**Background**

A rental firm hires out crop-spraying drones to farms and contractors, many of them beginners. It needs an agricultural four-rotor spraying drone that survives rough handling and can be repaired at the edge of a field. The maker is a small-batch machining and plastics firm. It has no autoclave and no unscrewing moulds. It will build 400 drones a year.

**Goals**

- Carry 50 litres (50 kg) of liquid.
- Fly 0.12 hours on one battery, starting with a full tank.
- Lift at least 1.6 times its full weight, for gusts.
- Spray at least 12 litres a minute, with droplet size adjustable in flight.
- Report litres sprayed and litres left, because the firm bills by the litre.
- Pack without tools, by one person, into 1,500 x 950 x 950 mm. It must stay on its feet while being packed.
- Refuse to start its motors unless it is fully set up for flight.
- Have a broken blade changed in ten minutes with hand keys.

**Constraints**

- Mass with battery and empty tank: 51.4 kg.
- It must take the firm's existing pack, from above: 66.6 V, 30 Ah, 14 kg, 124 mm thick and 310 mm high without its handle. The pack is 275 mm wide, and 296 mm at its head. It has a 14 x 4 mm rib down each narrow side and blade contacts under an overhang at the back.
- It must fill from either side through the firm's 50 mm transfer hose.
- Full, it must stand on a 20 degree slope and take a level landing at 2 g.
- It works in crop chemicals, dust and sun, and is hosed down daily.
- Factory cost: 8,000 euros with one battery.

# The design

**Lifting 107 kg on one battery**

1. *Loads.* My mass estimate is 17.4 kg for frame, tank, electronics and landing gear, 14 for the battery, 4 x 3.8 for arms, 4 x 2.3 for rotors and 2 x 0.85 for atomisers: 57.5 kg. With 50 kg of liquid that is 107.5 kg, or 1,055 N. Each rotor hovers at 264 N, and I size rotors, arms and frame for 490 N. A 2 g landing puts 527 N on each of four feet.

2. *Rotors of 1,422 mm.* Over 6.35 m² of disc the ideal hover power is 8.75 kW. At 66% overall efficiency that is 13.3 kW, or 200 A, so 0.12 hours takes 24 of the 30 Ah. Rotors of 1,200 mm would need 1422/1200 times the power and 28 Ah, leaving almost no reserve. Motors stand 1,619 mm apart along the drone and 1,630 mm across, so blade tips pass about 200 mm apart.

3. *Direct drive.* A gearbox would allow a smaller motor but adds wear and oil. A bought frameless 138 x 25 mm outrunner gives 16 N m rated and 32 N m peak. Hover needs about 15.5 N m (3.0 kW at 1,850 rpm), a thin margin that grows as the tank empties; a heat run at full weight must show that the windings bear it, or the stator must grow. Full thrust at 2,600 rpm needs about 31 N m. The lower of two 6004 bearings takes the 490 N of lift against a static rating near 5 kN.

4. *Moulded blades.* Carbon blades cured in an autoclave are beyond this shop and dear to replace, so the blades are glass-filled nylon. They are solid and moulded in two shots, because a 16 mm root cast in one would be prone to voids. A blade pulls 0.36 kg x 0.27 m x 272² = 7.2 kN, which is 16 MPa across the root's eye. Blades pivot, so they fold and yield to a knock.

**Folding three metres into one and a half**

5. *Arms at two heights.* Arms that fold down would hit the ground: they reach 820 mm from hinges less than 600 mm up. They fold along the sides instead. At one height, front and rear arms would want the same space, so the front axes stand at 588 mm and the rear at 516. That leaves 22 mm between the 50 mm tubes. The front pod's screw heads pass only 2.3 mm over the open rear tube. Hinge play of 0.06 mm over 34 mm takes about 1.4 mm of that, so sag and tolerances have to be worked out before release, and the heads sunk if they touch.

6. *Tubes.* At 490 N the moment at the socket's mouth is 490 x 0.72 = 353 N m. A 50/46 mm carbon tube then sees 101 MPa. It is bought cut and drilled, and saves mass where the span is longest.

7. *An over-centre latch.* A threaded collar is simpler, but a renter can leave it half tight. Here a lever pulls the socket against the corner block, and its hardened pin rests 5 degrees past centre, so load draws it shut. At the hinge face 402 N m over about 25 mm gives 16 kN, of which the latch takes nearly 7. That bends the 8 mm pin to about 600 MPa, so pin and anvil are hardened dowels. An eccentric takes up play. A Hall switch on the block reads a magnet in the lever and blocks starting unless the arm is home and locked.

**A frame made from stock sections**

8. *Rails and corner blocks.* A welded frame would soften and distort at its most loaded corners, and castings need moulds. I use 60 x 25 x 2.5 mm box sections of 6063 on four 6061 blocks that carry hinge, latch and leg. A block turned over serves at the other end, so there are two designs, not four. Spring pins stop slip: an estimated 7.2 kN on 8 x 5 mm is 180 MPa, against a bearing yield near 240 this close to the rail's end.

9. *Legs that lean out.* Feet directly under the rails would be 375 mm apart and need a centre of mass below 515 mm to stand on 20 degrees. The full tank's middle is at 552 mm. The feet are therefore 528 mm apart. Fore and aft they end 386 mm from the middle. Ends at 341 would leave the centre of mass 3 mm outside them with both front arms folded, both rear arms open and the battery out. Two bent 30 x 1.5 mm tubes carry the feet. In a 2 g landing their lower bends, 104 mm beyond the middle of each foot, take 527 x 0.104 = 55 N m, or about 60 MPa.

**Knowing and delivering the litres**

10. *A tank that lifts out.* A 3 mm HDPE tank carries its own pumps and flow meter, so one plug, two quick couplings and two sprung pins free it for washing. It rests on four load cells: 540 N is 135 N each on average, against a rating of 981. They show what is left and the meter shows what was sprayed. A filler on each side has an 87 mm bore. Held by weight and its keyed seats alone, 55 kg could be thrown out by a sharp drop or a roll-over. So a pin on each side springs into a lug on the tank, with 3 mm of play all round so that the cells still weigh it. At 3 g each pin takes 810 N: 13 MPa on the lug, and about 130 in the pin's bracket against a yield near 190. The pins are pulled by hand, one side after the other, and have no open position to be left in.

11. *Two centrifugal pumps.* Each is meant for 8 L/min, of which 0.4 returns through an air bleed that primes it after a refill. The 42 mm impeller at 7,000 rpm makes about 1.2 bar. Lifting 8 L/min to that puts 16 W into the liquid, so with the motor's 59 W the pump must be at least 27% efficient, which a bench run has to show.

12. *Spinning discs.* Nozzles fix the droplet size. A disc changes it by speed, so one 96 mm disc hangs under each rear rotor. Torque is mass flow x speed x radius squared. The rated 0.15 N m turns the disc at 6,200 rpm with 6 L/min, and reaches 15,000 rpm only below 2.5 L/min.

**Two hundred amperes in a wet machine**

13. *Power.* The pack slides down two guides on to a blade socket. Two 20 x 3 mm copper bars lead on to the power board at 3.3 A/mm². Harnesses run inside all four arms and hoses inside the rear two, with slack coiled in the tubes for the fold. Boards are coated and lie in gasketed boxes, and leads pass through grommets.

**Making, at 400 a year**

- Rails and cross members: sawn and drilled in jigs, with no tooling beyond that.
- Corner blocks, sockets and motor mounts: extruded, then milled. The blocks need six set-ups.
- Radar and tank brackets, leg flanges and metal lids: laser-cut, bent where needed.
- Motor and atomiser housings: turned.
- Covers (ASA), pods and blades: injection moulded, with draft and rounded inside corners.
- Threads on fillers, manifold and union nuts: cut on the lathe, since there are no unscrewing moulds.
- Tank: rotationally moulded shut, then its six openings are cut and two milled lugs welded on.
- Bought: battery, rotor stators and magnet rings, controllers, pump and atomiser motors, load cells, meter, radars, camera, radio, couplings, tank pins and seals.

**Assembly and service**

1. Plug the frame together, screw it and drive the pins.
2. Build the skids and bolt them under the blocks.
3. Fit divider, guides, load cells and socket.
4. Build motors, atomisers and arms, and check on the bench that each bare motor turns the right way; hang the arms, set each eccentric and teach its switch.
5. Fit decks, boards, bars and covers.
6. Build the tank, test it for leaks and lower it in, then screw the brackets with its pins to the rails.
7. Fit the rotors, and only then insert the battery.

Take out the battery before any repair. For a blade, two M8 and two M5 screws then release the clamp plate. A controller unplugs underneath. A rear arm takes longer, as its hose and atomiser lead must be drawn out.

**Check against the brief**

The model below still lacks the sensors for blades and tank pins asked for here; it can't be released without them.

- 50 litres: met, with 57 to the brim.
- 0.12 hours: 24 of 30 Ah on paper; to be tested.
- Lift: 4 x 490 / 1,055 = 1.86 times; to be tested.
- 12 L/min: 15.2 expected; to be tested.
- Adjustable droplets: to be tested. The finest are not available at full flow; does the buyer need them there?
- Litres reported: provided for; accuracy to be tested.
- Packed size: met, about 1,327 x 836 x 845 mm over pods, blades and caps. No step needs a tool; the effort by hand is to be tested.
- On its feet while packed: met on paper on level ground; to be tested. Folding one side, then the other, is stable. In the worst order, with both front arms folded, both rear arms open and the battery out, I estimate the centre of mass 344 mm aft, which is 386 - 344 = 42 mm inside the ends of the rear feet. Ground that falls about 4 degrees toward the tail would still sit it down on its atomisers, so the handbook must ask for one side at a time. That doesn't close the matter: the feet must reach further aft, or the buyer must say how steep the ground may be.
- Safe start: provided for on arms and their latches, to be tested; missed for the tank, as nothing senses a pin that dirt holds out, and for the blades, as nothing senses whether they are still folded. Each tank pin needs a switch that blocks starting; its place and its lead's way to the signal board have to be worked out. Each pod needs a sensor that blocks starting until both blades are open; how it reads them at any rotor angle has to be worked out.
- Blade in ten minutes: to be tested.
- Rough handling and field repair: to be tested.
- 51.4 kg: missed, by an estimated 6.1 kg. That is 14% of all but the battery, with no cheap cure: will the buyer accept 57.5 kg, plus what the sensors add?
- Battery: drawn to the pack's sizes within 1 mm, but with only 0.4 mm beside each rib; its fit and contacts have to be tried with the firm's own packs.
- Filling hose: met, 50 mm into a basket 84 mm wide on either side.
- 20 degree slope: met, about 25 degrees with the centre of mass near 550 mm.
- 2 g landing: to be tested. On paper the skids see about 60 MPa against a yield of at least 170.
- Chemicals, dust, sun and washing: to be tested.
- Cost: not costed; every part and hour has to be priced against the 8,000 euros before release. Stock sections, shared corner parts, moulded blades and bought drives serve it.

Other weak spots: blade flutter above the working speed is still to be tested, and so are the fatigue of latch pins and blade roots, with the peak stress at the root's eye, and the hold of the tank's two pins in a sharp drop or a roll-over.

design.py (build123d, millimetres) builds the pieces and their assembly, and ends with product, the parts list, where each made piece names the folder of its shop programs. Its other words: bodies: what moves as one, the first standing still; joins: how the copies of a body hold; joints: a tree, each at 0 in the pose drawn; flexible: thin and springy; stops: copies that meet at the end of a range; springs: their two ends; cables: drawn only; order: each copy with the way it comes from, and how far; show: about six seconds of the product at work; carries: the load of its use; yearly: how many are made in a year; spec: the ratings, loads, sizes and flows of such a product; drives: what moves each axis; tools: tool points with their payload; balances: it walks, flies, swims or balances. Part 1 of 5:

FILE: design.py
"""Folding four-rotor spraying drone with a 50 litre tank. Nose toward +x."""
import functools
from collections import namedtuple
from math import asin, atan2, cos, degrees, dist, hypot, radians, sin, sqrt, tan

from build123d import *


# ---- Main sizes
RAIL_Z, RAIL_H, RAIL_W, RAIL_WALL = 552, 60, 25, 2.5  # box section of rails and cross members
RAIL_TOP, RAIL_BOTTOM = RAIL_Z + RAIL_H / 2, RAIL_Z - RAIL_H / 2
RAIL_IN, RAIL_END = 175, 205  # y of a rail's inner face, x of its end
CROSS_IN, CROSS_END = 257, 130  # x of a cross member's inner face, y of its end
RAIL_OUT, CROSS_OUT = RAIL_IN + RAIL_W, CROSS_IN + RAIL_W
RAIL_Y, CROSS_X = RAIL_IN + RAIL_W / 2, CROSS_IN + RAIL_W / 2
ARM_RISE = 36  # front arms above the rails' middle, rear arms below it
ARM_ANGLE, ARM_REACH, ARM_FOLD = 49, 820, 128  # from the nose or tail; hinge face to rotor axis
HINGE_X, HINGE_Y, HINGE_OFFSET = 243, 221, 38  # the fold pin, and its distance from the tube's axis
TUBE_D, TUBE_BORE = 50, 46
ROTOR_R, PIVOT_R, BLADE_ANGLE = 711, 45, 35
WALL, DRAFT = 2.5, 1.5  # mouldings
INSIDE_R, RIB_R = WALL / 2, 0.6  # their inside corners, and the roots of ribs and small bosses
CORNERS = [(1, 1), (1, -1), (-1, 1), (-1, -1)]
CORNER_NAMES = ["front left", "front right", "rear left", "rear right"]
SIDES = (1, -1)
PITCH = {2.5: 0.45, 3: 0.5, 4: 0.7, 5: 0.8, 6: 1, 8: 1.25, 10: 1.5, 12: 1.75}
UP, DOWN, AHEAD, ASTERN, LEFT, RIGHT = (0, 0, 1), (0, 0, -1), (1, 0, 0), (-1, 0, 0), (0, 1, 0), (0, -1, 0)
CUT, KEEP = Mode.SUBTRACT, Mode.INTERSECT


# ---- Sketches and features that many pieces share
def polar(r, angle, centre=(0, 0)):
    return (centre[0] + r * cos(radians(angle)), centre[1] + r * sin(radians(angle)))


def pattern(r, count, start=0):
    return [polar(r, start + 360 * k / count) for k in range(count)]


def both_sides(half):
    """An outline that is symmetric about the x axis, from its half at +y."""
    return [*half, *[(p[0], -p[1], *p[2:]) for p in reversed(half) if p[1]]]


def oblong(x0, x1, y0, y1, r=0):
    return [(x0, y0, r), (x1, y0, r), (x1, y1, r), (x0, y1, r)]


def outline(points, on=Plane.XY):
    """A sketch through corners (x, y) or (x, y, radius)."""
    runs = []
    for k, p in enumerate(points):
        here, r = Vector(p[:2]), p[2] if len(p) > 2 else 0
        a, b = ((Vector(points[j % len(points)][:2]) - here).normalized() for j in (k - 1, k + 1))
        half = radians(a.get_angle(b)) / 2
        runs.append([here + a * r / tan(half), here + (a + b).normalized() * (r / sin(half) - r), here + b * r / tan(half)] if r else [here])
    edges = [Edge.make_three_point_arc(*run) for run in runs if len(run) == 3]
    edges += [Edge.make_line(a[-1], b[0]) for a, b in zip(runs, runs[1:] + runs[:1]) if (a[-1] - b[0]).length > 1e-5]
    face = Face(Wire(edges))
    return on.location * (face if face.normal_at().Z > 0 else -face)


def disc(d, at=(0, 0), on=Plane.XY):
    return on.location * Face(Wire.make_circle(d / 2, Plane((*at, 0))))


def inset(points, by):
    """The outline with every side moved inward."""
    turn = 1 if sum(a[0] * b[1] - b[0] * a[1] for a, b in zip(points, points[1:] + points[:1])) > 0 else -1
    moved = []
    for k, p in enumerate(points):
        here = Vector(p[:2])
        a, b = (here - Vector(points[k - 1][:2])).normalized(), (Vector(points[(k + 1) % len(points)][:2]) - here).normalized()
        shift = Vector(-a.Y - b.Y, a.X + b.X) * (turn * by / (1 + a.dot(b)))
        convex = 1 if a.cross(b).Z * turn > 0 else -1
        moved.append((p[0] + shift.X, p[1] + shift.Y, max(p[2] - convex * by, 0.3) if len(p) > 2 and p[2] else 0))
    return moved


def pad(sketch, z0, z1, mode=Mode.ADD, on=Plane.XY):
    """Extrudes corners or a face from z0 to z1 of a plane."""
    face = outline(sketch) if isinstance(sketch, list) else sketch
    extrude(on.offset(z0).location * face, z1 - z0, dir=on.z_dir, mode=mode)


def drafted(points, z0, z1, angle=DRAFT, mode=Mode.ADD, on=Plane.XY):
    """Extrudes corners from z0 to z1, narrowing by the draft angle."""
    loft([outline(points, on.offset(z0)), outline(inset(points, abs(z1 - z0) * tan(radians(angle))), on.offset(z1))], ruled=True, mode=mode)


def spin(profile, mode=Mode.ADD, at=(0, 0, 0), along=UP):
    """Revolves corners (r, z) about an axis."""
    revolve(Plane(at, z_dir=along).location * outline(profile, Plane.XZ), Axis(at, along), mode=mode)


def rod(d, z0, z1, at=(0, 0), mode=Mode.ADD, on=Plane.XY):
    pad(disc(d, at), z0, z1, mode, on)


def cone(d, z0, z1, at=(0, 0), angle=DRAFT, mode=Mode.ADD):
    """A boss or core pin of diameter d at z0, narrowing toward z1."""
    spin([(0, z0), (d / 2, z0), (d / 2 - abs(z1 - z0) * tan(radians(angle)), z1), (0, z1)], mode, (*at, 0))


def at_height(edges, z):
    return edges.filter_by(lambda edge: all(abs((edge @ t).Z - z) < 1e-3 for t in (0, 0.5, 1)))


def roots_on(piece, z):
    """The edges of what stands on or hangs from the largest level face at that height."""
    floor = piece.faces().filter_by(lambda face: abs(face.center().Z - z) < 1e-3).sort_by(SortBy.AREA)[-1]
    return [edge for wire in floor.inner_wires() for edge in wire.edges()]


def creases(body, least=12):
    """The edges at which a body's faces meet at more than that angle."""
    ways = {}
    for face in body.faces():
        for edge in face.edges():
            ways.setdefault(edge, []).append(face.normal_at(edge @ 0.5))
    return ShapeList(edge for edge, pair in ways.items() if pair[0].get_angle(pair[-1]) > least)


def sleeve_profile(bore, d, z0, z1, edge=0.3):
    r, R = bore / 2, d / 2
    return [(r + edge, z0), (R - edge, z0), (R, z0 + edge), (R, z1 - edge), (R - edge, z1), (r + edge, z1), (r, z1 - edge), (r, z0 + edge)]


Drilling = namedtuple("Drilling", "at along d depth thread ream sink", defaults=(0, False, 0))


def tapped(at, along, m, thread, through=False):
    """A metric tapped hole: the drill goes three pitches deeper than the thread."""
    return Drilling(at, along, m, thread if through else thread + 3 * PITCH[m], thread)


def drill(holes):
    """Cuts a table of holes; threads are plain at the major diameter."""
    tools = []
    for h in holes:
        on = Plane(h.at, z_dir=h.along)
        tools.append(Solid.make_cylinder(h.d / 2, (h.thread or h.depth) + 0.5, on.offset(-0.5)))
        if 0 < h.thread < h.depth:
            tools.append(Solid.make_cylinder((h.d - PITCH[h.d]) / 2, h.depth, on))
        if h.sink:
            tools.append(Solid.make_cone(h.sink / 2, h.d / 2, (h.sink - h.d) / 2, on))
    if tools:
        add(tools, mode=CUT)


def faceted(facets, under=0, radius=8, mirrored=True):
    """A convex body with rounded edges. A facet is (bearing, elevation, point): the way it faces and a point on it; under moves all of them inward."""
    core = Solid.make_box(2000, 2000, 2000, Plane((-1000, -1000, -500)))
    for bearing, elevation, point in facets:
        for side in SIDES if mirrored and bearing % 180 else (1,):
            way = Vector(*polar(cos(radians(elevation)), side * bearing), sin(radians(elevation)))
            core = core.split(Plane(Vector(point[0], side * point[1], point[2]) - way * radius, z_dir=way), Keep.BOTTOM)
    return core.offset_3d(None, radius - under) if radius > under else core


def put(at, way=UP, x=None):
    """The place of a fastener whose head or free side faces that way."""
    return Plane(at, x_dir=x, z_dir=way).location


def on_arm(u, v):
    """Plan position at the front left corner: u along the arm from the hinge face, v toward the fold pin."""
    return polar(v - HINGE_OFFSET, ARM_ANGLE + 90, polar(u, ARM_ANGLE, (HINGE_X, HINGE_Y)))


SIDE_VIEW = Plane((0, 0, 0), x_dir=AHEAD, z_dir=RIGHT)  # sketch x, z; extrudes along -y
END_VIEW = Plane((0, 0, 0), x_dir=LEFT, z_dir=AHEAD)  # sketch y, z; extrudes along x
FLIP = Rot(180, 0, 0)
ARMS = [Pos(sx * on_arm(0, 0)[0], sy * on_arm(0, 0)[1], RAIL_Z + sx * ARM_RISE) * Rot(0, 0, sy * (90 - sx * (90 - ARM_ANGLE))) for sx, sy in CORNERS]
HANDS = [sx * sy for sx, sy in CORNERS]  # 1: the arm folds anticlockwise and its rotor turns clockwise
HINGES = [arm if hand > 0 else arm * FLIP for arm, hand in zip(ARMS, HANDS)]
PODS = [arm * Pos(ARM_REACH, 0, 0) for arm in ARMS]
ROTORS = [Pos(pod.position) * Rot(0, 0, hand * -BLADE_ANGLE) for pod, hand in zip(PODS, HANDS)]


# ---- Standard parts. Screws in tapped metal are set with thread lock; through bolts have nylon-insert nuts
CAP_HEADS = {3: (5.5, 2.5), 4: (7, 3), 5: (8.5, 4), 6: (10, 5), 8: (13, 6)}  # ISO 4762: head, key
BUTTON_HEADS = {3: (5.7, 1.65, 2), 4: (7.6, 2.2, 2.5), 5: (9.5, 2.75, 3), 6: (10.5, 3.3, 4), 8: (14, 4.4, 5)}  # ISO 7380: head, height, key
LOCK_NUTS = {4: (7, 3.2, 5), 5: (8, 4.7, 6.2), 6: (10, 5.2, 7), 8: (13, 6.8, 9.2)}


def hexagon(across):
    return pattern(across / sqrt(3), 6)


def shank(d, length):
    return [(d / 2, 0), (d / 2, 0.1 * d - length), (0.4 * d, -length), (0, -length)]


@functools.cache
def make_cap_screw(d, length):
    head, key = CAP_HEADS[d]
    with BuildPart() as screw:
        spin([(0, d), (head / 2 - d / 12, d), (head / 2, 0.9 * d), (head / 2, 0), *shank(d, length)])
        pad(hexagon(key), 0.45 * d, d, CUT)
    return screw.part


@functools.cache
def make_button_screw(d, length):
    head, high, key = BUTTON_HEADS[d]
    with BuildPart() as screw:
        spin([(0, high), (0.65 * key, high), (0.45 * head, 0.45 * high), (head / 2, 0.15 * high), (head / 2, 0), *shank(d, length)])
        pad(hexagon(key), 0.4 * high, high, CUT)
    return screw.part


@functools.cache
def make_tapping_screw(d, length):
    with BuildPart() as screw:
        spin([(0, 0.83 * d), (0.62 * d, 0.83 * d), (0.95 * d, 0.48 * d), (0.95 * d, 0), (d / 2, 0), (d / 2, 0.8 * d - length), (0.1 * d, -length), (0, -length)])
        for a, b in ((0.5, 0.12), (0.12, 0.5)):
            pad(oblong(-a * d, a * d, -b * d, b * d), 0.4 * d, d, CUT)
    return screw.part


@functools.cache
def make_lock_nut(d):
    across, body, high = LOCK_NUTS[d]
    with BuildPart() as nut:
        pad(hexagon(across), 0, body)
        spin([(0, body), (0.47 * across, body), (0.4 * across, high), (0, high)])
        rod(d, 0, high, mode=CUT)
    return nut.part


@functools.cache
def make_dowel(d, length):
    with BuildPart() as pin:
        spin([(0, 0), (d / 2 - 0.3, 0), (d / 2, 0.6), (d / 2, length - 0.6), (d / 2 - 0.3, length), (0, length)])
    return pin.part


@functools.cache
def make_ring(bore, d, high):
    with BuildPart() as ring:
        rod(d, 0, high)
        rod(bore, 0, high, mode=CUT)
    return ring.part


@functools.cache
def make_o_ring(bore, cord):
    with BuildPart() as ring:
        Torus((bore + cord) / 2, cord / 2)
    return ring.part


RIVET_NUT_D, RIVET_NUT_HEAD, RIVET_NUT_L = 6, 8, 11


def make_rivet_nut():
    """M4, countersunk; origin on its face."""
    with BuildPart() as nut:
        spin([(2, 0), (RIVET_NUT_HEAD / 2, 0), (RIVET_NUT_D / 2, (RIVET_NUT_D - RIVET_NUT_HEAD) / 2), (RIVET_NUT_D / 2, 0.5 - RIVET_NUT_L), (RIVET_NUT_D / 2 - 0.4, -RIVET_NUT_L), (2, -RIVET_NUT_L)])
    return nut.part


def rivet_hole(at, along):
    return Drilling(at, along, RIVET_NUT_D, RAIL_WALL, sink=RIVET_NUT_HEAD)


GROMMET_GROOVE, GROMMET_LIP, SIGNAL_D, SUPPLY_D, TERMINAL_D, HARNESS_D, RETURN_SEAL_D = 3, 1.5, 3, 4.5, 16, 14.2, 5.8
GROMMET_HOLES = {SIGNAL_D: 7, SUPPLY_D: 8, TERMINAL_D: 20, HARNESS_D: 18, RETURN_SEAL_D: 10}  # bore: hole in the wall


def make_grommet(bore):
    """Squeezed 13 to 17% between its lead and the hole; origin in the middle of the wall."""
    r, half = GROMMET_HOLES[bore] / 2, GROMMET_GROOVE / 2
    with BuildPart() as grommet:
        spin([(r + 0.3, half), (r + 1.2, half), (r + 0.6, half + GROMMET_LIP), (bore / 2, half + GROMMET_LIP),
              (bore / 2, -half - GROMMET_LIP), (r - 0.3, -half - GROMMET_LIP), (r + 0.7, -half), (r + 0.3, -half)])
    return grommet.part


PANEL_THREAD, PANEL_NUT_H = 12, 6  # M12 x 1


def make_panel_nut():
    with BuildPart() as nut:
        pad(hexagon(18), 0, PANEL_NUT_H)
        rod(PANEL_THREAD, 0, PANEL_NUT_H, mode=CUT)
    return nut.part


POST_STUD, POST_THREAD = 10, 9


@functools.cache
def make_post(length):
    """Hexagon spacer M4, stud below and tapped above."""
    with BuildPart() as post:
        pad(hexagon(7), 0, length)
        rod(4, -POST_STUD, 0)
        rod(4, length - POST_THREAD, length, mode=CUT)
    return post.part


# ---- Arm hinge and latch. Its frame: x along the arm from the hinge face, y toward the fold pin
SOCKET_D, SOCKET_L, SOCKET_SEAT, SOCKET_BORE, CABLE_BORE, CABLE_EDGE, FLAT_Z = 60, 100, 20, TUBE_D + 0.1, 38, 1.5, 30.5
KNUCKLE_R, KNUCKLE_H, LUG_R, LUG_GAP, HEAD_H = 12, 32, 12.5, 34.2, 60
PIN_D, BUSH_D, BUSH_L, BUSH_FLANGE = 10, 13, 12, (18, 1)
SOCKET_CLAMPS, SOCKET_CROSS_X, SLIT = (58, 88), 42, 2
# The lever's hardened pin rides over a hardened anvil in the block's hook and rests 5 degrees past centre, so that load draws the lever shut
LEVER_PIN, LATCH_PIN_D, LATCH_REACH, LATCH_ANGLE, ANVIL_REACH, ANVIL_LEAD = (24, -52), 8, 33, 174, 25.04, 1.6
LATCH_AT, ANVIL_AT = polar(LATCH_REACH, LATCH_ANGLE, LEVER_PIN), polar(ANVIL_REACH, LATCH_ANGLE - ANVIL_LEAD, LEVER_PIN)
HOOK_H, LEVER_H, LEVER_GAP, LEVER_WEB, LEVER_BACK, LEVER_END, CHEEK_R = 24, 35, 24.4, -62, -65.5, 110, 8
# The lever turns on an eccentric, which is set until it shuts with 100 N and the joint has no play; its nut locks it to one cheek
ECCENTRIC_D, ECCENTRIC_THROW, JOURNALS, ADJUSTER_HEAD, ADJUSTER_THREAD = 10, 0.4, (11, 7), (14, 5), (6, 9)
ADJUSTER_AT = (LEVER_PIN[0], LEVER_PIN[1] + ECCENTRIC_THROW)
TRIGGER_PIN, TRIGGER_PIN_D, TRIGGER_H, TRIGGER_GAP, TRIGGER_PAD = (76, -53), 4, 10, 10.4, (108, -52.5)
SPRING_X, SPRING_D, SPRING_WIRE, SPRING_SEATS = 93, 6, 0.6, (LEVER_WEB - 1.5, TRIGGER_PAD[1] + 3.5)
LEVER_LIFT = LATCH_ANGLE - 180 + degrees(asin((-SOCKET_D / 2 - CHEEK_R - LEVER_PIN[1]) / LATCH_REACH))  # until its cheeks meet the block
TRIGGER_PULL = degrees(asin((TRIGGER_PIN[1] - LEVER_WEB) / dist(TRIGGER_PIN, TRIGGER_PAD)) + atan2(TRIGGER_PAD[1] - TRIGGER_PIN[1], TRIGGER_PAD[0] - TRIGGER_PIN[0]))
SOCKET_PLAN = [(0, -31), (14, -31, 4), (14, LEVER_WEB, 10), (52, LEVER_WEB, 2), (58, -44, 4), (78, -44), (80, -42), (80, -39), (68.5, -39, 3.5), (68.5, -31, 3.5), (SOCKET_L, -31),
               (SOCKET_L, 46, 4), (81, 46, 4), (80, 33, 5.5), (66, 33, 5.5), (65, 46, 4), (49, 46, 4), (44, 33, 6), (24, 33, 6), (12, HINGE_OFFSET + KNUCKLE_R, 8),
               (-KNUCKLE_R, HINGE_OFFSET + KNUCKLE_R, KNUCKLE_R), (-KNUCKLE_R, 30, 8), (0, 24, 5.2)]
SLITTING_SAW = (80, 60, 62)  # diameter, and the x and y where it stops
SOCKET_HOLES = [Drilling((SOCKET_CROSS_X, 0, FLAT_Z), DOWN, 5.1, 2 * FLAT_Z), *[Drilling((x, HINGE_OFFSET, KNUCKLE_H / 2), DOWN, 5.5, KNUCKLE_H) for x in SOCKET_CLAMPS],
                Drilling((0, HINGE_OFFSET, KNUCKLE_H / 2), DOWN, BUSH_D, KNUCKLE_H, ream=True), Drilling((*LEVER_PIN, HOOK_H / 2), DOWN, ECCENTRIC_D + 0.03, HOOK_H, ream=True)]


def socket_section(stock=0):
    """The extrusion: ring, flats for the cross bolt, clamp ears and latch rib."""
    with BuildSketch() as section:
        Circle(SOCKET_D / 2)
        add(outline(oblong(-7, 7, -FLAT_Z, FLAT_Z, 1)))
        add(outline(oblong(0, HINGE_OFFSET + KNUCKLE_R + stock, -KNUCKLE_H / 2, KNUCKLE_H / 2)))
        add(outline(oblong(LEVER_WEB - stock, 0, -HOOK_H / 2, HOOK_H / 2)))
        Circle(CABLE_BORE / 2, mode=CUT)
    return section.face()


def make_arm_socket():
    section = socket_section(1)
    with BuildPart() as socket:
        pad(section, -KNUCKLE_R - 1, SOCKET_L, on=END_VIEW)
        pad(SOCKET_PLAN, -40, 40, KEEP)
        pad(oblong(-20, 0, -40, HINGE_OFFSET + 20), KNUCKLE_H / 2, 40, CUT)
        pad(oblong(-20, 0, -40, HINGE_OFFSET + 20), -40, -KNUCKLE_H / 2, CUT)
        spin([(0, SOCKET_SEAT), (SOCKET_BORE / 2, SOCKET_SEAT), (SOCKET_BORE / 2, SOCKET_L - 0.8), (SOCKET_BORE / 2 + 0.8, SOCKET_L), (0, SOCKET_L)], CUT, along=AHEAD)
        spin([(0, -1), (CABLE_BORE / 2 + CABLE_EDGE, -1), (CABLE_BORE / 2 + CABLE_EDGE, 0), (CABLE_BORE / 2, 0, CABLE_EDGE), (CABLE_BORE / 2, 2 * CABLE_EDGE), (0, 2 * CABLE_EDGE)], CUT, along=AHEAD)
        saw, x, y = SLITTING_SAW
        pad(oblong(x - saw / 2, SOCKET_L + saw, y - saw / 2, y + saw, saw / 2), -SLIT / 2, SLIT / 2, CUT)
        drill(SOCKET_HOLES)
    return socket.part


BUSH_BORE, BUSH_SEAT, BUSH_LEAD = PIN_D + 0.04, BUSH_D + 0.04, 0.6  # the flanges' chamfers lead the knuckle into the fork
BUSH_OUTSIDE = [(BUSH_SEAT / 2 - 0.3, -BUSH_L), (BUSH_SEAT / 2, 0.8 - BUSH_L), (BUSH_SEAT / 2, 0), (BUSH_FLANGE[0] / 2, 0),
                (BUSH_FLANGE[0] / 2, BUSH_FLANGE[1] - BUSH_LEAD), (BUSH_FLANGE[0] / 2 - 2 * BUSH_LEAD, BUSH_FLANGE[1])]


def make_hinge_bush():
    bore, lip = BUSH_BORE / 2, BUSH_FLANGE[1]
    with BuildPart() as bush:
        spin([(bore, -BUSH_L), *BUSH_OUTSIDE, (bore + 0.3, lip), (bore, lip - 0.3)])
    return bush.part


def make_hinge_pin():
    """Shoulder screw ISO 7379, 10 x 60 with an M8 thread."""
    with BuildPart() as pin:
        spin([(0, 7), (7.4, 7), (8, 6.4), (8, 0), (PIN_D / 2 - 0.01, 0), (PIN_D / 2 - 0.01, 0.2 - HEAD_H), (4, 0.2 - HEAD_H), (4, -HEAD_H - 12), (3.3, -HEAD_H - 13), (0, -HEAD_H - 13)])
        pad(hexagon(5), 3, 7, CUT)
    return pin.part


LEVER_PLAN = [(LATCH_AT[0] - CHEEK_R, LATCH_AT[1] + CHEEK_R, CHEEK_R), (LATCH_AT[0] - CHEEK_R, LATCH_AT[1] - CHEEK_R - 1, CHEEK_R), (18, LEVER_BACK, 12), (LEVER_END, LEVER_BACK, 2), (LEVER_END, -54, 3),
              (92, -54, 8), (84, -46.5, 8), (44, -46.5, 10), (30, LATCH_AT[1] + CHEEK_R, 10)]
LEVER_WEB_FROM, LEVER_NARROW = 28, 60
LEVER_FORK = both_sides([(-30, LEVER_GAP / 2), (LEVER_WEB_FROM, LEVER_GAP / 2, 5.2)])
LEVER_CHANNEL = both_sides([(0, LEVER_GAP / 2), (LEVER_NARROW, LEVER_GAP / 2, 3.5), (LEVER_NARROW, TRIGGER_GAP / 2), (LEVER_END + 5, TRIGGER_GAP / 2)])
LEVER_HOLES = [*[Drilling((*at, LEVER_H / 2), DOWN, d - 0.02, LEVER_H, ream=True) for at, d in ((LATCH_AT, LATCH_PIN_D), (TRIGGER_PIN, TRIGGER_PIN_D))],
               Drilling((*ADJUSTER_AT, LEVER_H / 2), DOWN, JOURNALS[1] + 0.02, LEVER_H, ream=True)]
LEVER_JOURNAL = Drilling((*ADJUSTER_AT, LEVER_H / 2), DOWN, JOURNALS[0] + 0.02, LEVER_H / 2, ream=True)
SPRING_POCKET = SPRING_D + 0.6
# A Hall switch on the block's hook faces a magnet in the lever's cheek. It is taught its latched field whenever the eccentric has been set, so that it is on only past centre
MAGNET, MAGNET_ALONG, SENSOR_SIZE, SENSOR_GAP, SENSOR_PITCH = (3, 2), 10, (24, 9, 6), 1.5, 16
CHEEK_EDGE = Vector(LEVER_PLAN[2][:2]) - Vector(LEVER_PLAN[1][:2])
CHEEK = Plane(Vector(LEVER_PLAN[1][:2]) + CHEEK_EDGE.normalized() * MAGNET_ALONG, x_dir=CHEEK_EDGE, z_dir=UP)  # x along the cheeks' outer edge, y into them
MAGNET_HOLES = [Drilling(CHEEK.offset(s * (LEVER_H + LEVER_GAP) / 4).origin, CHEEK.y_dir, MAGNET[0] + 0.1, MAGNET[1]) for s in SIDES]  # in both cheeks, so that a lever fits any arm


def on_sensor(x):
    """The point of the hinge's plan that far along the sensor from its middle."""
    return tuple(CHEEK.from_local_coords((x, -SENSOR_GAP - SENSOR_SIZE[1] / 2)))[:2]


SENSOR_SCREWS = [on_sensor(s * SENSOR_PITCH / 2) for s in SIDES]


def make_latch_lever():
    with BuildPart() as lever:
        pad(LEVER_PLAN, -LEVER_H / 2, LEVER_H / 2)
        pad(LEVER_FORK, 30, 70, CUT, SIDE_VIEW)
        pad(LEVER_CHANNEL, 30, -LEVER_WEB, CUT, SIDE_VIEW)
        rod(SPRING_POCKET, 50, -SPRING_SEATS[0], (SPRING_X, 0), CUT, SIDE_VIEW)
        drill([*LEVER_HOLES, LEVER_JOURNAL, *MAGNET_HOLES])
    return lever.part


TRIGGER_PLAN = [(63, LEVER_WEB), (68, LEVER_WEB, 1), (72, -58.5, 3), (80, -58.5, 3), (85, TRIGGER_PAD[1], 3), TRIGGER_PAD, (TRIGGER_PAD[0], -46, 2), (90, -45, 3), (88, -33.5, 2), (80, -33.5), (77, -37), (77, -38.5),
                (82.5, -38.5, 2.2), (82.5, -47.5, 2.2), (70, -47.5, 4), (63, -56, 2)]
TRIGGER_HOLES = [Drilling((*TRIGGER_PIN, TRIGGER_H / 2), DOWN, TRIGGER_PIN_D + 0.1, TRIGGER_H)]


def make_latch_trigger():
    with BuildPart() as trigger:
        pad(TRIGGER_PLAN, -TRIGGER_H / 2, TRIGGER_H / 2)
        rod(SPRING_POCKET, -SPRING_SEATS[1], 1 - TRIGGER_PAD[1], (SPRING_X, 0), CUT, SIDE_VIEW)
        drill(TRIGGER_HOLES)
    return trigger.part


def make_trigger_spring():
    return make_ring(SPRING_D - 2 * SPRING_WIRE, SPRING_D, SPRING_SEATS[1] - SPRING_SEATS[0])


ADJUSTER_TIP, ADJUSTER_NECK = -LEVER_H / 2 - ADJUSTER_THREAD[1], LEVER_H / 2 + 0.2
ADJUSTER_STEM = [(ADJUSTER_THREAD[0] / 2 - 0.6, ADJUSTER_TIP), (ADJUSTER_THREAD[0] / 2, ADJUSTER_TIP + 0.6), (ADJUSTER_THREAD[0] / 2, 2 - LEVER_H / 2), (JOURNALS[1] / 2 - 0.01, 2.5 - LEVER_H / 2), (JOURNALS[1] / 2 - 0.01, -LEVER_GAP / 2)]
ADJUSTER_CAM = [(ECCENTRIC_D / 2 - 0.3, -LEVER_GAP / 2), (ECCENTRIC_D / 2 - 0.01, 0.6 - LEVER_GAP / 2), (ECCENTRIC_D / 2 - 0.01, LEVER_GAP / 2)]


def make_latch_adjuster():
    """Hexagon head, two journals for the lever's cheeks, and between them the eccentric that runs in the socket's rib."""
    across, high = ADJUSTER_HEAD
    with BuildPart() as adjuster:
        spin([(0, ADJUSTER_TIP), *ADJUSTER_STEM, (0, -LEVER_GAP / 2)])
        spin([(0, -LEVER_GAP / 2), *ADJUSTER_CAM, (0, LEVER_GAP / 2)], at=(0, -ECCENTRIC_THROW, 0))
        rod(JOURNALS[0] - 0.02, LEVER_GAP / 2, ADJUSTER_NECK)
        pad(hexagon(across), ADJUSTER_NECK, ADJUSTER_NECK + high)
    return adjuster.part


def make_latch_magnet():
    with BuildPart() as magnet:
        rod(MAGNET[0], 0, MAGNET[1])
        chamfer(magnet.edges().filter_by(GeomType.CIRCLE), 0.15)
    return magnet.part


def make_latch_sensor():
    """Bought flat switch that lies either way up; origin in its middle, the sensing face toward +y."""
    long, wide, high = SENSOR_SIZE
    with BuildPart() as sensor:
        pad(oblong(-long / 2, long / 2, -wide / 2, wide / 2, 1.5), -high / 2, high / 2)
        drill([Drilling((s * SENSOR_PITCH / 2, 0, high / 2), DOWN, 3.2, high) for s in SIDES])
    return sensor.part


COLLAR_D, COLLAR_BORE, COLLAR_L = 56, TUBE_D - 1.2, 22


def make_tube_collar():
    """Rubber sleeve, stretched on to the arm tube, that covers the socket's mouth."""
    with BuildPart() as collar:
        spin([(COLLAR_BORE / 2, 0), (COLLAR_D / 2, 0, 1), (COLLAR_D / 2, COLLAR_L, 2), (COLLAR_BORE / 2, COLLAR_L)])
    return collar.part


# ---- Corner block, drawn at the front left about the frame's centre; turned over it serves at the rear
BLOCK_H = RAIL_H + ARM_RISE
BLOCK_Z = (-RAIL_H / 2, ARM_RISE + HEAD_H / 2)
SLOT_Y, FACE_BORE, FACE_BORE_L, FACE_FLARE = 204, 36, 30, 7  # fork, and the cable way with its flared mouth
SPIGOT_L, SPIGOT_W, SPIGOT_H, SPIGOT_CORNER, SPIGOT_LEAD = 40, RAIL_W - 2 * RAIL_WALL - 1, RAIL_H - 2 * RAIL_WALL - 1, 1.5, 1  # they plug into the box sections as extruded, and lie on their outer walls
SPIGOT_BORE, SPIGOT_SLOT, HOSE_HOLE = 15, 22, 14
HOSE_Y, HOSE_DROP = 183, 40  # the hose enters the block under the rail
LEG_BOLTS = [(212.5, RAIL_Y), (249, 196), (283, 138)]  # tapped from both faces
FRAME_SCREWS, FRAME_THREAD = [(12, 17), (29, -17)], 8  # from a tube's end, and from its middle height; they draw the spigot against the wall
# Spring pins carry the arm's moment without slip. They stand 3.5 out of each side, so that their chamfers lie outside the walls: 7.2 kN on 40 mm2 is 180 MPa
FRAME_PINS, FRAME_PIN, FRAME_PIN_WALL, FRAME_PIN_CHAMFER = [(end, -z) for end, z in FRAME_SCREWS], (8, 32), 1.5, 2
HOOK_PLAN = [*[on_arm(u, v) + (r,) for u, v, r in [(-15.5, -30, 0), (-15.5, -54.5, 5.2), (-3, -54.5, 5.2), (-3, -43.1, 1.5), (10.5, -43.1, 2), (10.5, -75.5, 10)]], (314.3, CROSS_END, 20), (CROSS_OUT, CROSS_END), (CROSS_OUT - 2, 160)]
LUG_PLAN = [(216, RAIL_OUT - 1), on_arm(-LUG_R, HINGE_OFFSET + LUG_R) + (LUG_R,), on_arm(LUG_R, HINGE_OFFSET + LUG_R) + (LUG_R,), on_arm(LUG_R, HINGE_OFFSET - LUG_R) + (LUG_R - 0.1,), on_arm(0, HINGE_OFFSET - LUG_R), on_arm(0, 15), (250, RAIL_OUT - 1)]
RING_PLAN = [(RAIL_END, RAIL_IN), (CROSS_IN, CROSS_END), (291, CROSS_END), (291, 146, 9), (281.5, 161.6, 9), on_arm(0, -SOCKET_D / 2), on_arm(0, 17), (246, RAIL_OUT, 10), (RAIL_END, RAIL_OUT)]
WINDOW_PLAN = [(219, 169, 2), (254, 138.7, 4), (265, 138.7, 2), (267, 145, 4), (274, 146, 2), (274, 168.5, 6), (254, 187.5, 6), (243, 188.5, 5), (240, 195.5, 2), (219, 195.5, 2)]
SPIGOT_IN_WALL = RAIL_WALL + 0.05 + SPIGOT_W / 2
RAIL_SPIGOT = Plane((RAIL_END, RAIL_OUT - SPIGOT_IN_WALL, 0), x_dir=LEFT, z_dir=ASTERN)
CROSS_SPIGOT = Plane((CROSS_OUT - SPIGOT_IN_WALL, CROSS_END, 0), x_dir=AHEAD, z_dir=RIGHT)
SPIGOT_SECTION = oblong(-SPIGOT_W / 2, SPIGOT_W / 2, -SPIGOT_H / 2, SPIGOT_H / 2, SPIGOT_CORNER)
SPIGOT_WAY, SPIGOT_WAY_L = oblong(-SPIGOT_BORE / 2, SPIGOT_BORE / 2, -SPIGOT_SLOT / 2, SPIGOT_SLOT / 2, 7.2), 17  # for harness and antenna lead, side by side
ALONG_ARM = (*polar(1, ARM_ANGLE), 0)
BLOCK_PIN_HOLE = Drilling((HINGE_X, HINGE_Y, BLOCK_Z[1]), DOWN, PIN_D, HEAD_H, ream=True)
ANVIL_HOLE = Drilling((*on_arm(*ANVIL_AT), ARM_RISE + HOOK_H / 2), DOWN, LATCH_PIN_D - 0.02, HOOK_H, ream=True)
BLOCK_FACE_HOLES = [tapped((*at, z), way, 6, 13) for at in LEG_BOLTS for z, way in zip(BLOCK_Z, (UP, DOWN))]
SENSOR_HOLES = [tapped((*on_arm(*at), ARM_RISE + s * HOOK_H / 2), (0, 0, -s), 3, 8) for at in SENSOR_SCREWS for s in SIDES]  # the sensor lies on whichever face of the hook is up


def across_spigots(end, z, out):
    """Points at that distance outside both spigots' middles, with the way inward."""
    return [((RAIL_END - end, RAIL_SPIGOT.origin.Y + out, z), RIGHT), ((CROSS_SPIGOT.origin.X + out, CROSS_END - end, z), ASTERN)]


BLOCK_SIDE_HOLES = [Drilling((RAIL_END, HOSE_Y, HOSE_DROP), AHEAD, HOSE_HOLE, 17),
                    *[tapped(at, way, FRAME_THREAD, SPIGOT_W, True) for place in FRAME_SCREWS for at, way in across_spigots(*place, SPIGOT_W / 2)],
                    *[Drilling(at, way, FRAME_PIN[0], SPIGOT_W) for place in FRAME_PINS for at, way in across_spigots(*place, SPIGOT_W / 2)]]


@functools.cache
def make_corner_block_left():
    with BuildPart() as block:
        pad(RING_PLAN, *BLOCK_Z)
        pad(LUG_PLAN, ARM_RISE - HEAD_H / 2, ARM_RISE + HEAD_H / 2)
        pad(HOOK_PLAN, ARM_RISE - HOOK_H / 2, ARM_RISE + HOOK_H / 2)
        for spigot in (RAIL_SPIGOT, CROSS_SPIGOT):
            pad(SPIGOT_SECTION, 0, SPIGOT_L - SPIGOT_LEAD, on=spigot)
            drafted(SPIGOT_SECTION, SPIGOT_L - SPIGOT_LEAD, SPIGOT_L, 45, on=spigot)
        pad(SPIGOT_WAY, -SPIGOT_WAY_L, SPIGOT_L, CUT, RAIL_SPIGOT)
        pad(WINDOW_PLAN, *BLOCK_Z, CUT)
        pad(oblong(RAIL_END, CROSS_OUT, SLOT_Y, 250), ARM_RISE - LUG_GAP / 2, ARM_RISE + LUG_GAP / 2, CUT)
        spin([(0, -FACE_BORE_L), (FACE_BORE / 2, -FACE_BORE_L), (FACE_BORE / 2, -FACE_FLARE), (FACE_BORE / 2 + FACE_FLARE, 0), (0, 0)], CUT, (*on_arm(0, 0), ARM_RISE), ALONG_ARM)
        drill([BLOCK_PIN_HOLE, ANVIL_HOLE, *BLOCK_FACE_HOLES, *BLOCK_SIDE_HOLES, *SENSOR_HOLES])
    return block.part


def make_corner_block_right():
    with BuildPart() as block:
        add(make_corner_block_left().mirror(Plane.XZ))
    return block.part


def make_frame_pin():
    """Spring pin ISO 8752; its slit is not drawn."""
    (d, length), lead = FRAME_PIN, FRAME_PIN_CHAMFER
    with BuildPart() as pin:
        spin([(d / 2 - FRAME_PIN_WALL, 0), (d / 2 - 0.4, 0), (d / 2, lead), (d / 2, length - lead), (d / 2 - 0.4, length), (d / 2 - FRAME_PIN_WALL, length)])
    return pin.part


# ---- Rails, cross members and what they carry
BOX_CORNER = 1
CLIP_X, CLIP_SCREWS = 153, (18, -18)  # x of a clip; heights of its screws from the rail's middle
TANK_CATCH_X = 70  # near the full tank's centre of mass; its bracket has screws at the clips' heights
GUIDE_X, GUIDE_SCREWS = -158, (-15, 15)
DIVIDER_X, DIVIDER_T, DIVIDER_H, DIVIDER_FLANGE, DIVIDER_SCREW_X, DIVIDER_RADIUS = -119, 2, 54, 24, -104, 2
CELL_L, CELL_W, CELL_H, CELL_SCREWS, CELL_GAP = 80, 13, 13, (57, 72), 0.4  # load cell, with its screws from the free end, which lands on the rail in an overload
CELL_SEAT, CELL_ENDS = 8, [(-28, 1), (163, -1)]  # seat from the free end; x of the free end and the way to the fixed one
STOP_SCREWS = [(-50, RAIL_Y), (-78, RAIL_Y)]
RIVET_NUT_XS = [*[end + way * x for end, way in CELL_ENDS for x in CELL_SCREWS], *[x for x, y in STOP_SCREWS]]
COUPLING_X, COUPLING_SCREWS = -106, [(14, 10), (-36, 10)]
DECK_SCREWS = [(CROSS_X, s * y) for s in SIDES for y in (76, 46, 16)]
PLUG_SCREW_Y, TAIL_POST_Y, STAY_Y = 54, 78, 40


def rail_holes(side):
    """Holes of the rail on that side, about its own middle."""
    out, inward, outward = side * RAIL_W / 2, (0, -side, 0), (0, side, 0)
    return [*[Drilling((s * (RAIL_END - end), out, s * z), inward, FRAME_THREAD + 0.4, RAIL_WALL) for s in SIDES for end, z in FRAME_SCREWS],
            *[Drilling((s * (RAIL_END - end), out, s * z), inward, FRAME_PIN[0], RAIL_W) for s in SIDES for end, z in FRAME_PINS],
            *[rivet_hole((x, out, z), inward) for x in (-CLIP_X, TANK_CATCH_X, CLIP_X) for z in CLIP_SCREWS],
            *[rivet_hole((x, -out, z), outward) for x in (GUIDE_X, DIVIDER_SCREW_X) for z in GUIDE_SCREWS],
            *[rivet_hole((x, 0, RAIL_H / 2), DOWN) for x in RIVET_NUT_XS],
            *[rivet_hole((COUPLING_X + x, side * (HOSE_Y + y - RAIL_Y), -RAIL_H / 2), UP) for x, y in COUPLING_SCREWS]]


def cross_holes(end):
    """Holes of the nose (1) or tail (-1) cross member, about its own middle."""
    holes = [*[Drilling((end * RAIL_W / 2, s * (CROSS_END - at), end * z), (-end, 0, 0), FRAME_THREAD + 0.4, RAIL_WALL) for s in SIDES for at, z in FRAME_SCREWS],
             *[Drilling((end * RAIL_W / 2, s * (CROSS_END - at), end * z), (-end, 0, 0), FRAME_PIN[0], RAIL_W) for s in SIDES for at, z in FRAME_PINS],
             *[rivet_hole((0, y, -RAIL_H / 2), UP) for x, y in DECK_SCREWS]]
    return holes + [rivet_hole((0, s * y, RAIL_H / 2), DOWN) for s in SIDES for y in ((STAY_Y,) if end > 0 else (PLUG_SCREW_Y, TAIL_POST_Y))]


def box_tube(half_length, on, holes):
    with BuildPart() as tube:
        pad(oblong(-RAIL_W / 2, RAIL_W / 2, -RAIL_H / 2, RAIL_H / 2, BOX_CORNER), -half_length, half_length, on=on)
        pad(inset(oblong(-RAIL_W / 2, RAIL_W / 2, -RAIL_H / 2, RAIL_H / 2), RAIL_WALL), -half_length, half_length, CUT, on)
        drill(holes)
    return tube.part


def make_rail_left():
    return box_tube(RAIL_END, END_VIEW, rail_holes(1))


def make_rail_right():
    return box_tube(RAIL_END, END_VIEW, rail_holes(-1))


def make_nose_cross_member():
    return box_tube(CROSS_END, SIDE_VIEW, cross_holes(1))


def make_tail_cross_member():
    return box_tube(CROSS_END, SIDE_VIEW, cross_holes(-1))


DIVIDER_WINDOWS = [oblong(y - 30, y + 30, -15, 15, 10) for y in (-114, -38, 38, 114)]


def make_bay_divider():
    """Stands between tank and battery."""
    t, r = DIVIDER_T, DIVIDER_RADIUS
    half = [(0, RAIL_IN, r + t), (DIVIDER_FLANGE, RAIL_IN), (DIVIDER_FLANGE, RAIL_IN - t), (t, RAIL_IN - t, r)]
    with BuildPart() as divider:
        pad(both_sides(half), -DIVIDER_H / 2, DIVIDER_H / 2)
        for window in DIVIDER_WINDOWS:
            pad(window, 0, t, CUT, END_VIEW)
        drill([Drilling((DIVIDER_SCREW_X - DIVIDER_X, s * RAIL_IN, z), (0, -s, 0), 4.5, t) for s in SIDES for z in GUIDE_SCREWS])
    return divider.part


# The clip, of 64 Shore D, has its jaw where the folded tube comes; sketch x out from the rail, y up from its middle
FOLD_SPLAY = 180 - ARM_ANGLE - ARM_FOLD
CLIP_W, CLIP_BASE, CLIP_WALL, CLIP_MOUTH = 22, 5, 7, 42
CLIP_JAW = (HINGE_Y + HINGE_OFFSET / cos(radians(FOLD_SPLAY)) + (HINGE_X + CLIP_X + CLIP_W / 2) * tan(radians(FOLD_SPLAY)) - RAIL_OUT - 1.1, ARM_RISE)
CLIP_HOLES = [*[Drilling((0, z, 0), AHEAD, 4.5, CLIP_BASE) for z in CLIP_SCREWS], Drilling((70, CLIP_SCREWS[0], 0), ASTERN, 8, 50)]  # the third lets screw and key through


def make_arm_clip(holes=CLIP_HOLES):
    x, y = CLIP_JAW
    with BuildPart() as clip:
        pad([(0, -27, 1), (CLIP_BASE, -27, 2), (CLIP_BASE, 5, 3), (x - 8, 8), (x - 14, y + 23), (CLIP_BASE, 28, 3), (0, 28, 1)], -CLIP_W / 2, CLIP_W / 2)
        rod(TUBE_D + 2 * CLIP_WALL, -CLIP_W / 2, CLIP_W / 2, CLIP_JAW)
        rod(TUBE_D, -CLIP_W, CLIP_W, CLIP_JAW, CUT)
        pad([(x, y - CLIP_MOUTH / 2), (x + 12, y - CLIP_MOUTH / 2), (x + 17, y - 27), (x + 40, y - 27), (x + 40, y + 27), (x + 17, y + 27), (x + 12, y + CLIP_MOUTH / 2), (x, y + CLIP_MOUTH / 2)], -CLIP_W, CLIP_W, CUT)
        for window in ([(5, 9.5, 2), (25, 10.5, 2), (25, 32.5, 2), (5, 23.5, 2)], [(29, 10.5, 2), (59.5, 12, 1.2), (48, 27, 20), (48.5, 44, 1.2), (29, 34.5, 2)]):
            pad(window, -CLIP_W, CLIP_W, CUT)
        drill(holes)
    return clip.part


# Battery guide: x along the rail, y up, z toward the battery
BATTERY_X, BATTERY_Y, BATTERY_Z, BATTERY_HEAD, BATTERY_RIB = (-246, -122), 137.5, 346, (590, 655, 148), (14, 4)
GUIDE_W, GUIDE_DEEP, GUIDE_Y = 58, RAIL_IN - BATTERY_Y - BATTERY_RIB[1] - 0.5, (-28, BATTERY_HEAD[0] - RAIL_Z + 0.7)
GUIDE_PLAN = oblong(-GUIDE_W / 2, GUIDE_W / 2, *GUIDE_Y, 6)
GUIDE_CHANNEL, GUIDE_MOUTH, GUIDE_THROAT, GUIDE_RIB = BATTERY_RIB[0] / 2 + 0.4, (19, GUIDE_Y[1] - 4), 4, 3  # the funnel catches a pack that comes 11 off, fore or aft


def make_battery_guide():
    with BuildPart() as guide:
        drafted(GUIDE_PLAN, 0, GUIDE_DEEP)
        for side in SIDES:
            wall = [(GUIDE_CHANNEL, GUIDE_Y[0] + 3), (GUIDE_CHANNEL, GUIDE_THROAT), GUIDE_MOUTH]
            drafted([*[(side * x, y, 1) for x, y in wall], *[(side * (x + GUIDE_RIB), y, 1) for x, y in reversed(wall)]], GUIDE_DEEP, GUIDE_DEEP + BATTERY_RIB[1])
        fillet(roots_on(guide, GUIDE_DEEP), RIB_R)
        pad([(GUIDE_MOUTH[1] + 2, GUIDE_DEEP), (GUIDE_MOUTH[1] + 2, GUIDE_DEEP + 6), (GUIDE_MOUTH[1] - 16, GUIDE_DEEP + 6)], -GUIDE_W / 2, GUIDE_W / 2, CUT, END_VIEW)
        drafted(inset(GUIDE_PLAN, WALL), 0, GUIDE_DEEP - WALL, mode=CUT)
        fillet(at_height(guide.edges(), GUIDE_DEEP - WALL), INSIDE_R)
        for z in GUIDE_SCREWS:
            cone(15.5, GUIDE_DEEP - 1, 0, (0, z))
        fillet(roots_on(guide, GUIDE_DEEP - WALL), RIB_R)
        for z in GUIDE_SCREWS:
            cone(10.5, GUIDE_DEEP, WALL, (0, z), mode=CUT)
            rod(4.5, 0, WALL, (0, z), CUT)
    return guide.part


PLUG_X, PLUG_Y, PLUG_H, POLE_Y, CONTACT, POLE_BLADE = (-283, -256), 44, 22, 18, (10, 22, 16), (4, 20, 13)  # battery socket
DATA_PINS, DATA_PIN = [(x, 0) for x in (-7, 0, 7)], (3, 8)  # CAN pair and its return, between the blades: charge, cell voltages and temperatures
TAB_END, TAB_W, TAB_H, TAB_BARE, FEED_THREAD = -292, 20, 14, 3, (8, 17)  # each contact ends aft in a tapped tab for its bus bar
TAB_Z = PLUG_H - CONTACT[2] + TAB_H / 2
TAB_SECTION = oblong(-TAB_W / 2, TAB_W / 2, TAB_Z - TAB_H / 2, TAB_Z + TAB_H / 2)
CATCH_OUT, BATTERY_LEAD, BATTERY_SEAMS = 3, 8, (-203, -140)


def pole(side, size):
    """The plan of the plus or minus contact or blade, about the tail cross member's middle."""
    long, wide, _ = size
    return oblong(-long / 2, long / 2, side * POLE_Y - wide / 2, side * POLE_Y + wide / 2)

def make_battery():
    """Bought pack, in the drone's own coordinates."""
    (x0, x1), (z1, z2, head) = BATTERY_X, BATTERY_HEAD
    (rib, proud), floor = BATTERY_RIB, BATTERY_Z + 4
    catch = RAIL_Z + GUIDE_Y[0] + GUIDE_DEEP * tan(radians(DRAFT)) - 0.6
    with BuildPart() as battery:
        pad(oblong(x0, x1, -BATTERY_Y, BATTERY_Y, 12), floor + BATTERY_LEAD, z1)
        drafted(oblong(x0, x1, -BATTERY_Y, BATTERY_Y, 12), floor + BATTERY_LEAD, floor, 45)
        pad(oblong(x0, x1, -head, head, 12), z1, z2 - 12)
        drafted(oblong(x0, x1, -head, head, 12), z2 - 12, z2, 35)
        for z in (z2 - 34, z2 - 22):
            pad(outline(oblong(x0 - 1, x1 + 1, -head - 1, head + 1)) - outline(inset(oblong(x0, x1, -head, head, 12), 2)), z, z + 4, CUT)
        for z in (floor + BATTERY_LEAD + 2, z1 - 86):
            pad(outline(oblong(x0 - 1, x1 + 1, -BATTERY_Y - 1, BATTERY_Y + 1)) - outline(inset(oblong(x0, x1, -BATTERY_Y, BATTERY_Y, 12), 1.5)), z, z + 3, CUT)
        for s in SIDES:
            for x in BATTERY_SEAMS:
                pad(oblong(x - 1.5, x + 1.5, *sorted((s * (BATTERY_Y - 1.5), s * (BATTERY_Y + 1)))), floor + BATTERY_LEAD + 2, z1 - 86, CUT)
            loft([outline(oblong(GUIDE_X - wide / 2, GUIDE_X + wide / 2, *sorted((s * (BATTERY_Y - 2), s * (BATTERY_Y + out)))), Plane.XY.offset(z))
                  for wide, out, z in ((4, 0.2, floor + BATTERY_LEAD), (rib, proud, floor + 4 * BATTERY_LEAD), (rib, proud, z1))], ruled=True)
            pad([(s * BATTERY_Y, catch), (s * (BATTERY_Y + proud + CATCH_OUT), catch), (s * (BATTERY_Y + proud), catch - 10), (s * BATTERY_Y, catch - 10)], GUIDE_X - 5, GUIDE_X + 5, on=END_VIEW)  # sprung catch that the handle draws in
            for x in (x0 + 10, x1 - 40):
                pad(oblong(x, x + 30, *sorted((s * 86, s * (BATTERY_Y - 10))), 8), BATTERY_Z, floor)
        pad(both_sides([(PLUG_X[0] - 5, 48, 6), (x0 + 2, 48)]), RAIL_TOP + PLUG_H + 0.5, z2 - 8)
        for s in SIDES:
            pad(pole(s, POLE_BLADE), RAIL_TOP + PLUG_H - POLE_BLADE[2], z2 - 10, on=Plane((-CROSS_X, 0, 0)))
        for x, y in DATA_PINS:
            rod(DATA_PIN[0], RAIL_TOP + PLUG_H - DATA_PIN[1], z2 - 10, (x - CROSS_X, y))
        middle = (x0 + x1) / 2 - 8
        pad([(-85, z2 - 2), (-66, z2 + 22, 14), (66, z2 + 22, 14), (85, z2 - 2), (66, z2 - 2), (57, z2 + 11, 6), (-57, z2 + 11, 6), (-66, z2 - 2)], middle - 14, middle + 14, on=END_VIEW)
        pad(oblong(middle - 30, middle + 30, -52, 52, 10), z2 - 16, z2 + 1, CUT)
        rod(16, z2, z2 + 2, (x1 - 24, -100))
    return battery.part


def make_battery_socket():
    with BuildPart() as socket:
        pad(oblong(PLUG_X[0] + CROSS_X, PLUG_X[1] + CROSS_X, -PLUG_Y, PLUG_Y, 3), 0, PLUG_H)
        pad(oblong(-9, 9, -PLUG_SCREW_Y - 7, PLUG_SCREW_Y + 7, 5), 0, 4)
        for s in SIDES:
            behind = END_VIEW.shift_origin((0, s * POLE_Y, 0))
            pad(inset(TAB_SECTION, -2), TAB_END + CROSS_X + TAB_BARE, 0, on=behind)
            pad(TAB_SECTION, TAB_END + CROSS_X, 0, CUT, behind)
            pad(pole(s, CONTACT), PLUG_H - CONTACT[2], PLUG_H, CUT)
        drill([*[Drilling((0, s * PLUG_SCREW_Y, 4), DOWN, 4.5, 4) for s in SIDES], *[Drilling((*at, PLUG_H), DOWN, DATA_PIN[0] + 0.1, DATA_PIN[1] + 1, sink=5) for at in DATA_PINS]])
    return socket.part


def make_socket_contact():
    """The socket's sprung fork with its tab."""
    with BuildPart() as contact:
        pad(pole(0, CONTACT), PLUG_H - CONTACT[2], PLUG_H)
        pad(TAB_SECTION, TAB_END + CROSS_X, 0, on=END_VIEW)
        drill([Drilling((TAB_END + CROSS_X, 0, TAB_Z), AHEAD, *FEED_THREAD)])
        pad(pole(0, (POLE_BLADE[0], CONTACT[1], 0)), PLUG_H - POLE_BLADE[2] - 1, PLUG_H, CUT)
    return contact.part


TIE_AT, TIE_TURN, TIE_BUNDLES, TIE_R, TIE_STUD = LEG_BOLTS[2], 23, [(8.9, 27), (22.9, 9.6)], 7.6, 10  # it holds both harnesses of one side


def make_harness_tie():
    """Bought pillar with an M6 stud, and its tie."""
    loop = lambda r: SlotArc(Edge.make_line(*TIE_BUNDLES), 2 * r, mode=Mode.PRIVATE).face()
    outer, inner = loop(TIE_R + 1.2), loop(TIE_R)
    with BuildPart() as tie:
        rod(6, -TIE_STUD, 0)
        pad(hexagon(9), 0, TIE_BUNDLES[0][1])
        pad(outer, -2.4, 2.4, on=SIDE_VIEW)
        pad(inner, -6, 6, CUT, SIDE_VIEW)
    return tie.part


def make_load_cell():
    """Bending beam: x from the free end."""
    with BuildPart() as cell:
        pad([(0, CELL_GAP), (CELL_SCREWS[0] - 7, CELL_GAP), (CELL_SCREWS[0] - 7, 0), (CELL_L, 0), (CELL_L, CELL_H), (0, CELL_H)], -CELL_W / 2, CELL_W / 2, on=SIDE_VIEW)
        pad(oblong(22, 44, 3, CELL_H - 2, 3.9), -CELL_W, CELL_W, CUT, SIDE_VIEW)
        drill([Drilling((CELL_SEAT, 0, CELL_H), DOWN, 4, CELL_H), *[Drilling((x, 0, CELL_H), DOWN, 4.3, CELL_H) for x in CELL_SCREWS]])
    return cell.part


TANK_SEAT_Z, SEAT_D, SEAT_FLOOR, SEAT_LEAD = 605, 29, 4, 2  # the tank stands on four load cells, whose seats key into its grooves
SEAT_H, SEAT_HOLES = TANK_SEAT_Z - RAIL_TOP - CELL_H, (4.5, 8.5)
SEAT_OUTSIDE = [(SEAT_D / 2 - SEAT_LEAD, SEAT_H), (SEAT_D / 2, SEAT_H - SEAT_LEAD), (SEAT_D / 2, 0)]


def make_tank_seat():
    with BuildPart() as seat:
        spin([(0, SEAT_H), *SEAT_OUTSIDE, (0, 0)])
        for d, floor in zip(SEAT_HOLES, (0, SEAT_FLOOR)):
            rod(d, floor, SEAT_H, mode=CUT)
    return seat.part


STOP_H, STOP_FOOT, STOP_FLARE = 36, 4.5, 26  # 5 clear of the tank, and flared from that height
STOP_WALL = [(-38, 217), (-78.5, 217, 6), (-108, 181.8), (-111.1, 184.4), (-80.4, 221, 9), (-38, 221)]
STOP_LIP = [(-38.6, 219.2), (-79.5, 219.2, 7.5), (-109.3, 183.7), (-110.2, 184.5), (-80.1, 220.4, 8.4), (-38.6, 220.4)]


@functools.cache
def make_tank_stop_left():
    """Guides the tank's rear corner on to its seats."""
    with BuildPart() as stop:
        pad([(-38, 178, 3), STOP_WALL[5], STOP_WALL[4], STOP_WALL[3], (-103.5, 178)], 0, STOP_FOOT)
        loft([outline(plan, Plane.XY.offset(z)) for plan, z in ((STOP_WALL, STOP_FOOT), (inset(STOP_WALL, 0.4), STOP_FLARE), (STOP_LIP, STOP_H))], ruled=True)
        fillet(at_height(stop.edges(), STOP_FOOT).filter_by(lambda edge: edge.distance_to((*STOP_WALL[1][:2], STOP_FOOT)) < 2), STOP_FOOT / 2)
        pad([(-36, STOP_FOOT + 4), (-36, STOP_H + 1), (-60, STOP_H + 1)], -230, -200, CUT, SIDE_VIEW)
        drill([Drilling((*at, STOP_FOOT), DOWN, 4.5, STOP_FOOT) for at in STOP_SCREWS])
    return stop.part


def make_tank_stop_right():
    with BuildPart() as stop:
        add(make_tank_stop_left().mirror(Plane.XZ))
    return stop.part


HOSE_D, HOSE_BORE, COUPLING_LEGS = 12, 8, (44, 22)


def make_hose_coupling_left():
    """Quick elbow coupling on a foot; z = 0 under the rail."""
    axis, (aft, inboard) = (0, RAIL_H / 2 - HOSE_DROP), COUPLING_LEGS
    with BuildPart() as coupling:
        pad(oblong(-42, 20, -6, 15, 3), -2, 0)
        rod(18, -28, 9, axis, on=END_VIEW)
        rod(HOSE_D, -aft, 0, axis, on=END_VIEW)
        rod(15, 0, inboard, axis, on=SIDE_VIEW)
        rod(HOSE_BORE, -aft, 5, axis, CUT, END_VIEW)
        rod(HOSE_BORE - 0.5, 0, inboard, axis, CUT, SIDE_VIEW)
        drill([Drilling((*at, 0), DOWN, 4.5, 2) for at in COUPLING_SCREWS])
    return coupling.part


def make_hose_coupling_right():
    with BuildPart() as coupling:
        add(make_hose_coupling_left().mirror(Plane.XZ))
    return coupling.part


# ---- Landing gear. The skid lies in its own x-z plane, which leans in by SKID_LEAN about the feet's axis
SKID_D, SKID_WALL, SKID_BEND, SKID_LEAN, SKID_Y = 30, 1.5, 60, 13, 264
FOOT_D, FOOT_BORE, FOOT_L, FOOT_X = 48, SKID_D - 1.2, 82, 345
SKID_CORNERS = [(269, 456), (439, 129), (460, 0), (220, 0), (122, 104)]  # x and height along the lean, from the leg's top
SKID_PATH = [*SKID_CORNERS, *[(-x, z) for x, z in reversed(SKID_CORNERS)]]
SKIDS = [Rot(0, 0, turn) * Pos(0, SKID_Y, FOOT_D / 2) * Rot(SKID_LEAN, 0, 0) for turn in (0, 180)]
STUB_D, STUB_WALL, STUB_GRIP, LEG_BOLT_AT, BRACE_AT, FLANGE_T = 35, 2.3, 62, 34, 280, 6  # walls and flanges
LEG_SLEEVE, LEG_SLEEVE_HOLE = (6.2, 8), 8.2  # the bolts clamp through sleeves
BRACE_D, BRACE_WALL, BRACE_FLAT, BRACE_END = 22, 1.5, 42, 14
SADDLE_L, SADDLE_WALL, SADDLE_RIM, SADDLE_SEAT = 60, 3, 5, SKID_D / 2 + 5  # its rim and the brace's seat, from the leg's axis
SKID_DRAIN_X, SKID_DRAIN_D = 297, 5  # under each low run, beside its foot


def on_leg(length, end=1):
    """The point of the skid that far down from a leg's top."""
    (x0, z0), (x1, z1) = SKID_CORNERS[:2]
    share = length / dist(*SKID_CORNERS[:2])
    return Vector(end * (x0 + share * (x1 - x0)), 0, z0 + share * (z1 - z0))


def in_place(place, point):
    return (place * Pos(point)).position


LEG_TOP = in_place(SKIDS[0], on_leg(0))
LEG_WAY = in_place(SKIDS[0], on_leg(1)) - LEG_TOP
LEG_FRONT = LEG_WAY.cross(Vector(LEFT)).normalized()  # square to the leg and to the brace
LEG_BOLT_WAY = (LEG_WAY.cross(Vector(UP)).normalized() * -1)  # level, square to the leg
BRACE_Y = (LEG_TOP + LEG_WAY * BRACE_AT).Y
BRACE_HOLES = [Drilling((s * BRACE_Y, 0, BRACE_WALL), DOWN, 6.5, 2 * BRACE_WALL) for s in SIDES] + [Drilling((0, 0, -BRACE_D / 2), UP, 3, 2 * BRACE_WALL)]  # the third is a drain


def skid_holes():
    own = lambda way, end: (lambda v: Vector(end * v.X, v.Y, v.Z))(in_place(Rot(-SKID_LEAN, 0, 0), way))
    bolts = [Drilling(on_leg(at, end) + own(way, end) * SKID_D / 2, -own(way, end), LEG_SLEEVE_HOLE, SKID_D) for end in SIDES for at, way in ((LEG_BOLT_AT, LEG_BOLT_WAY), (BRACE_AT, LEG_FRONT))]
    return bolts + [Drilling(Vector(end * SKID_DRAIN_X, 0, 0) + own(DOWN, end) * SKID_D / 2, own(UP, end), SKID_DRAIN_D, 2 * SKID_WALL) for end in SIDES]
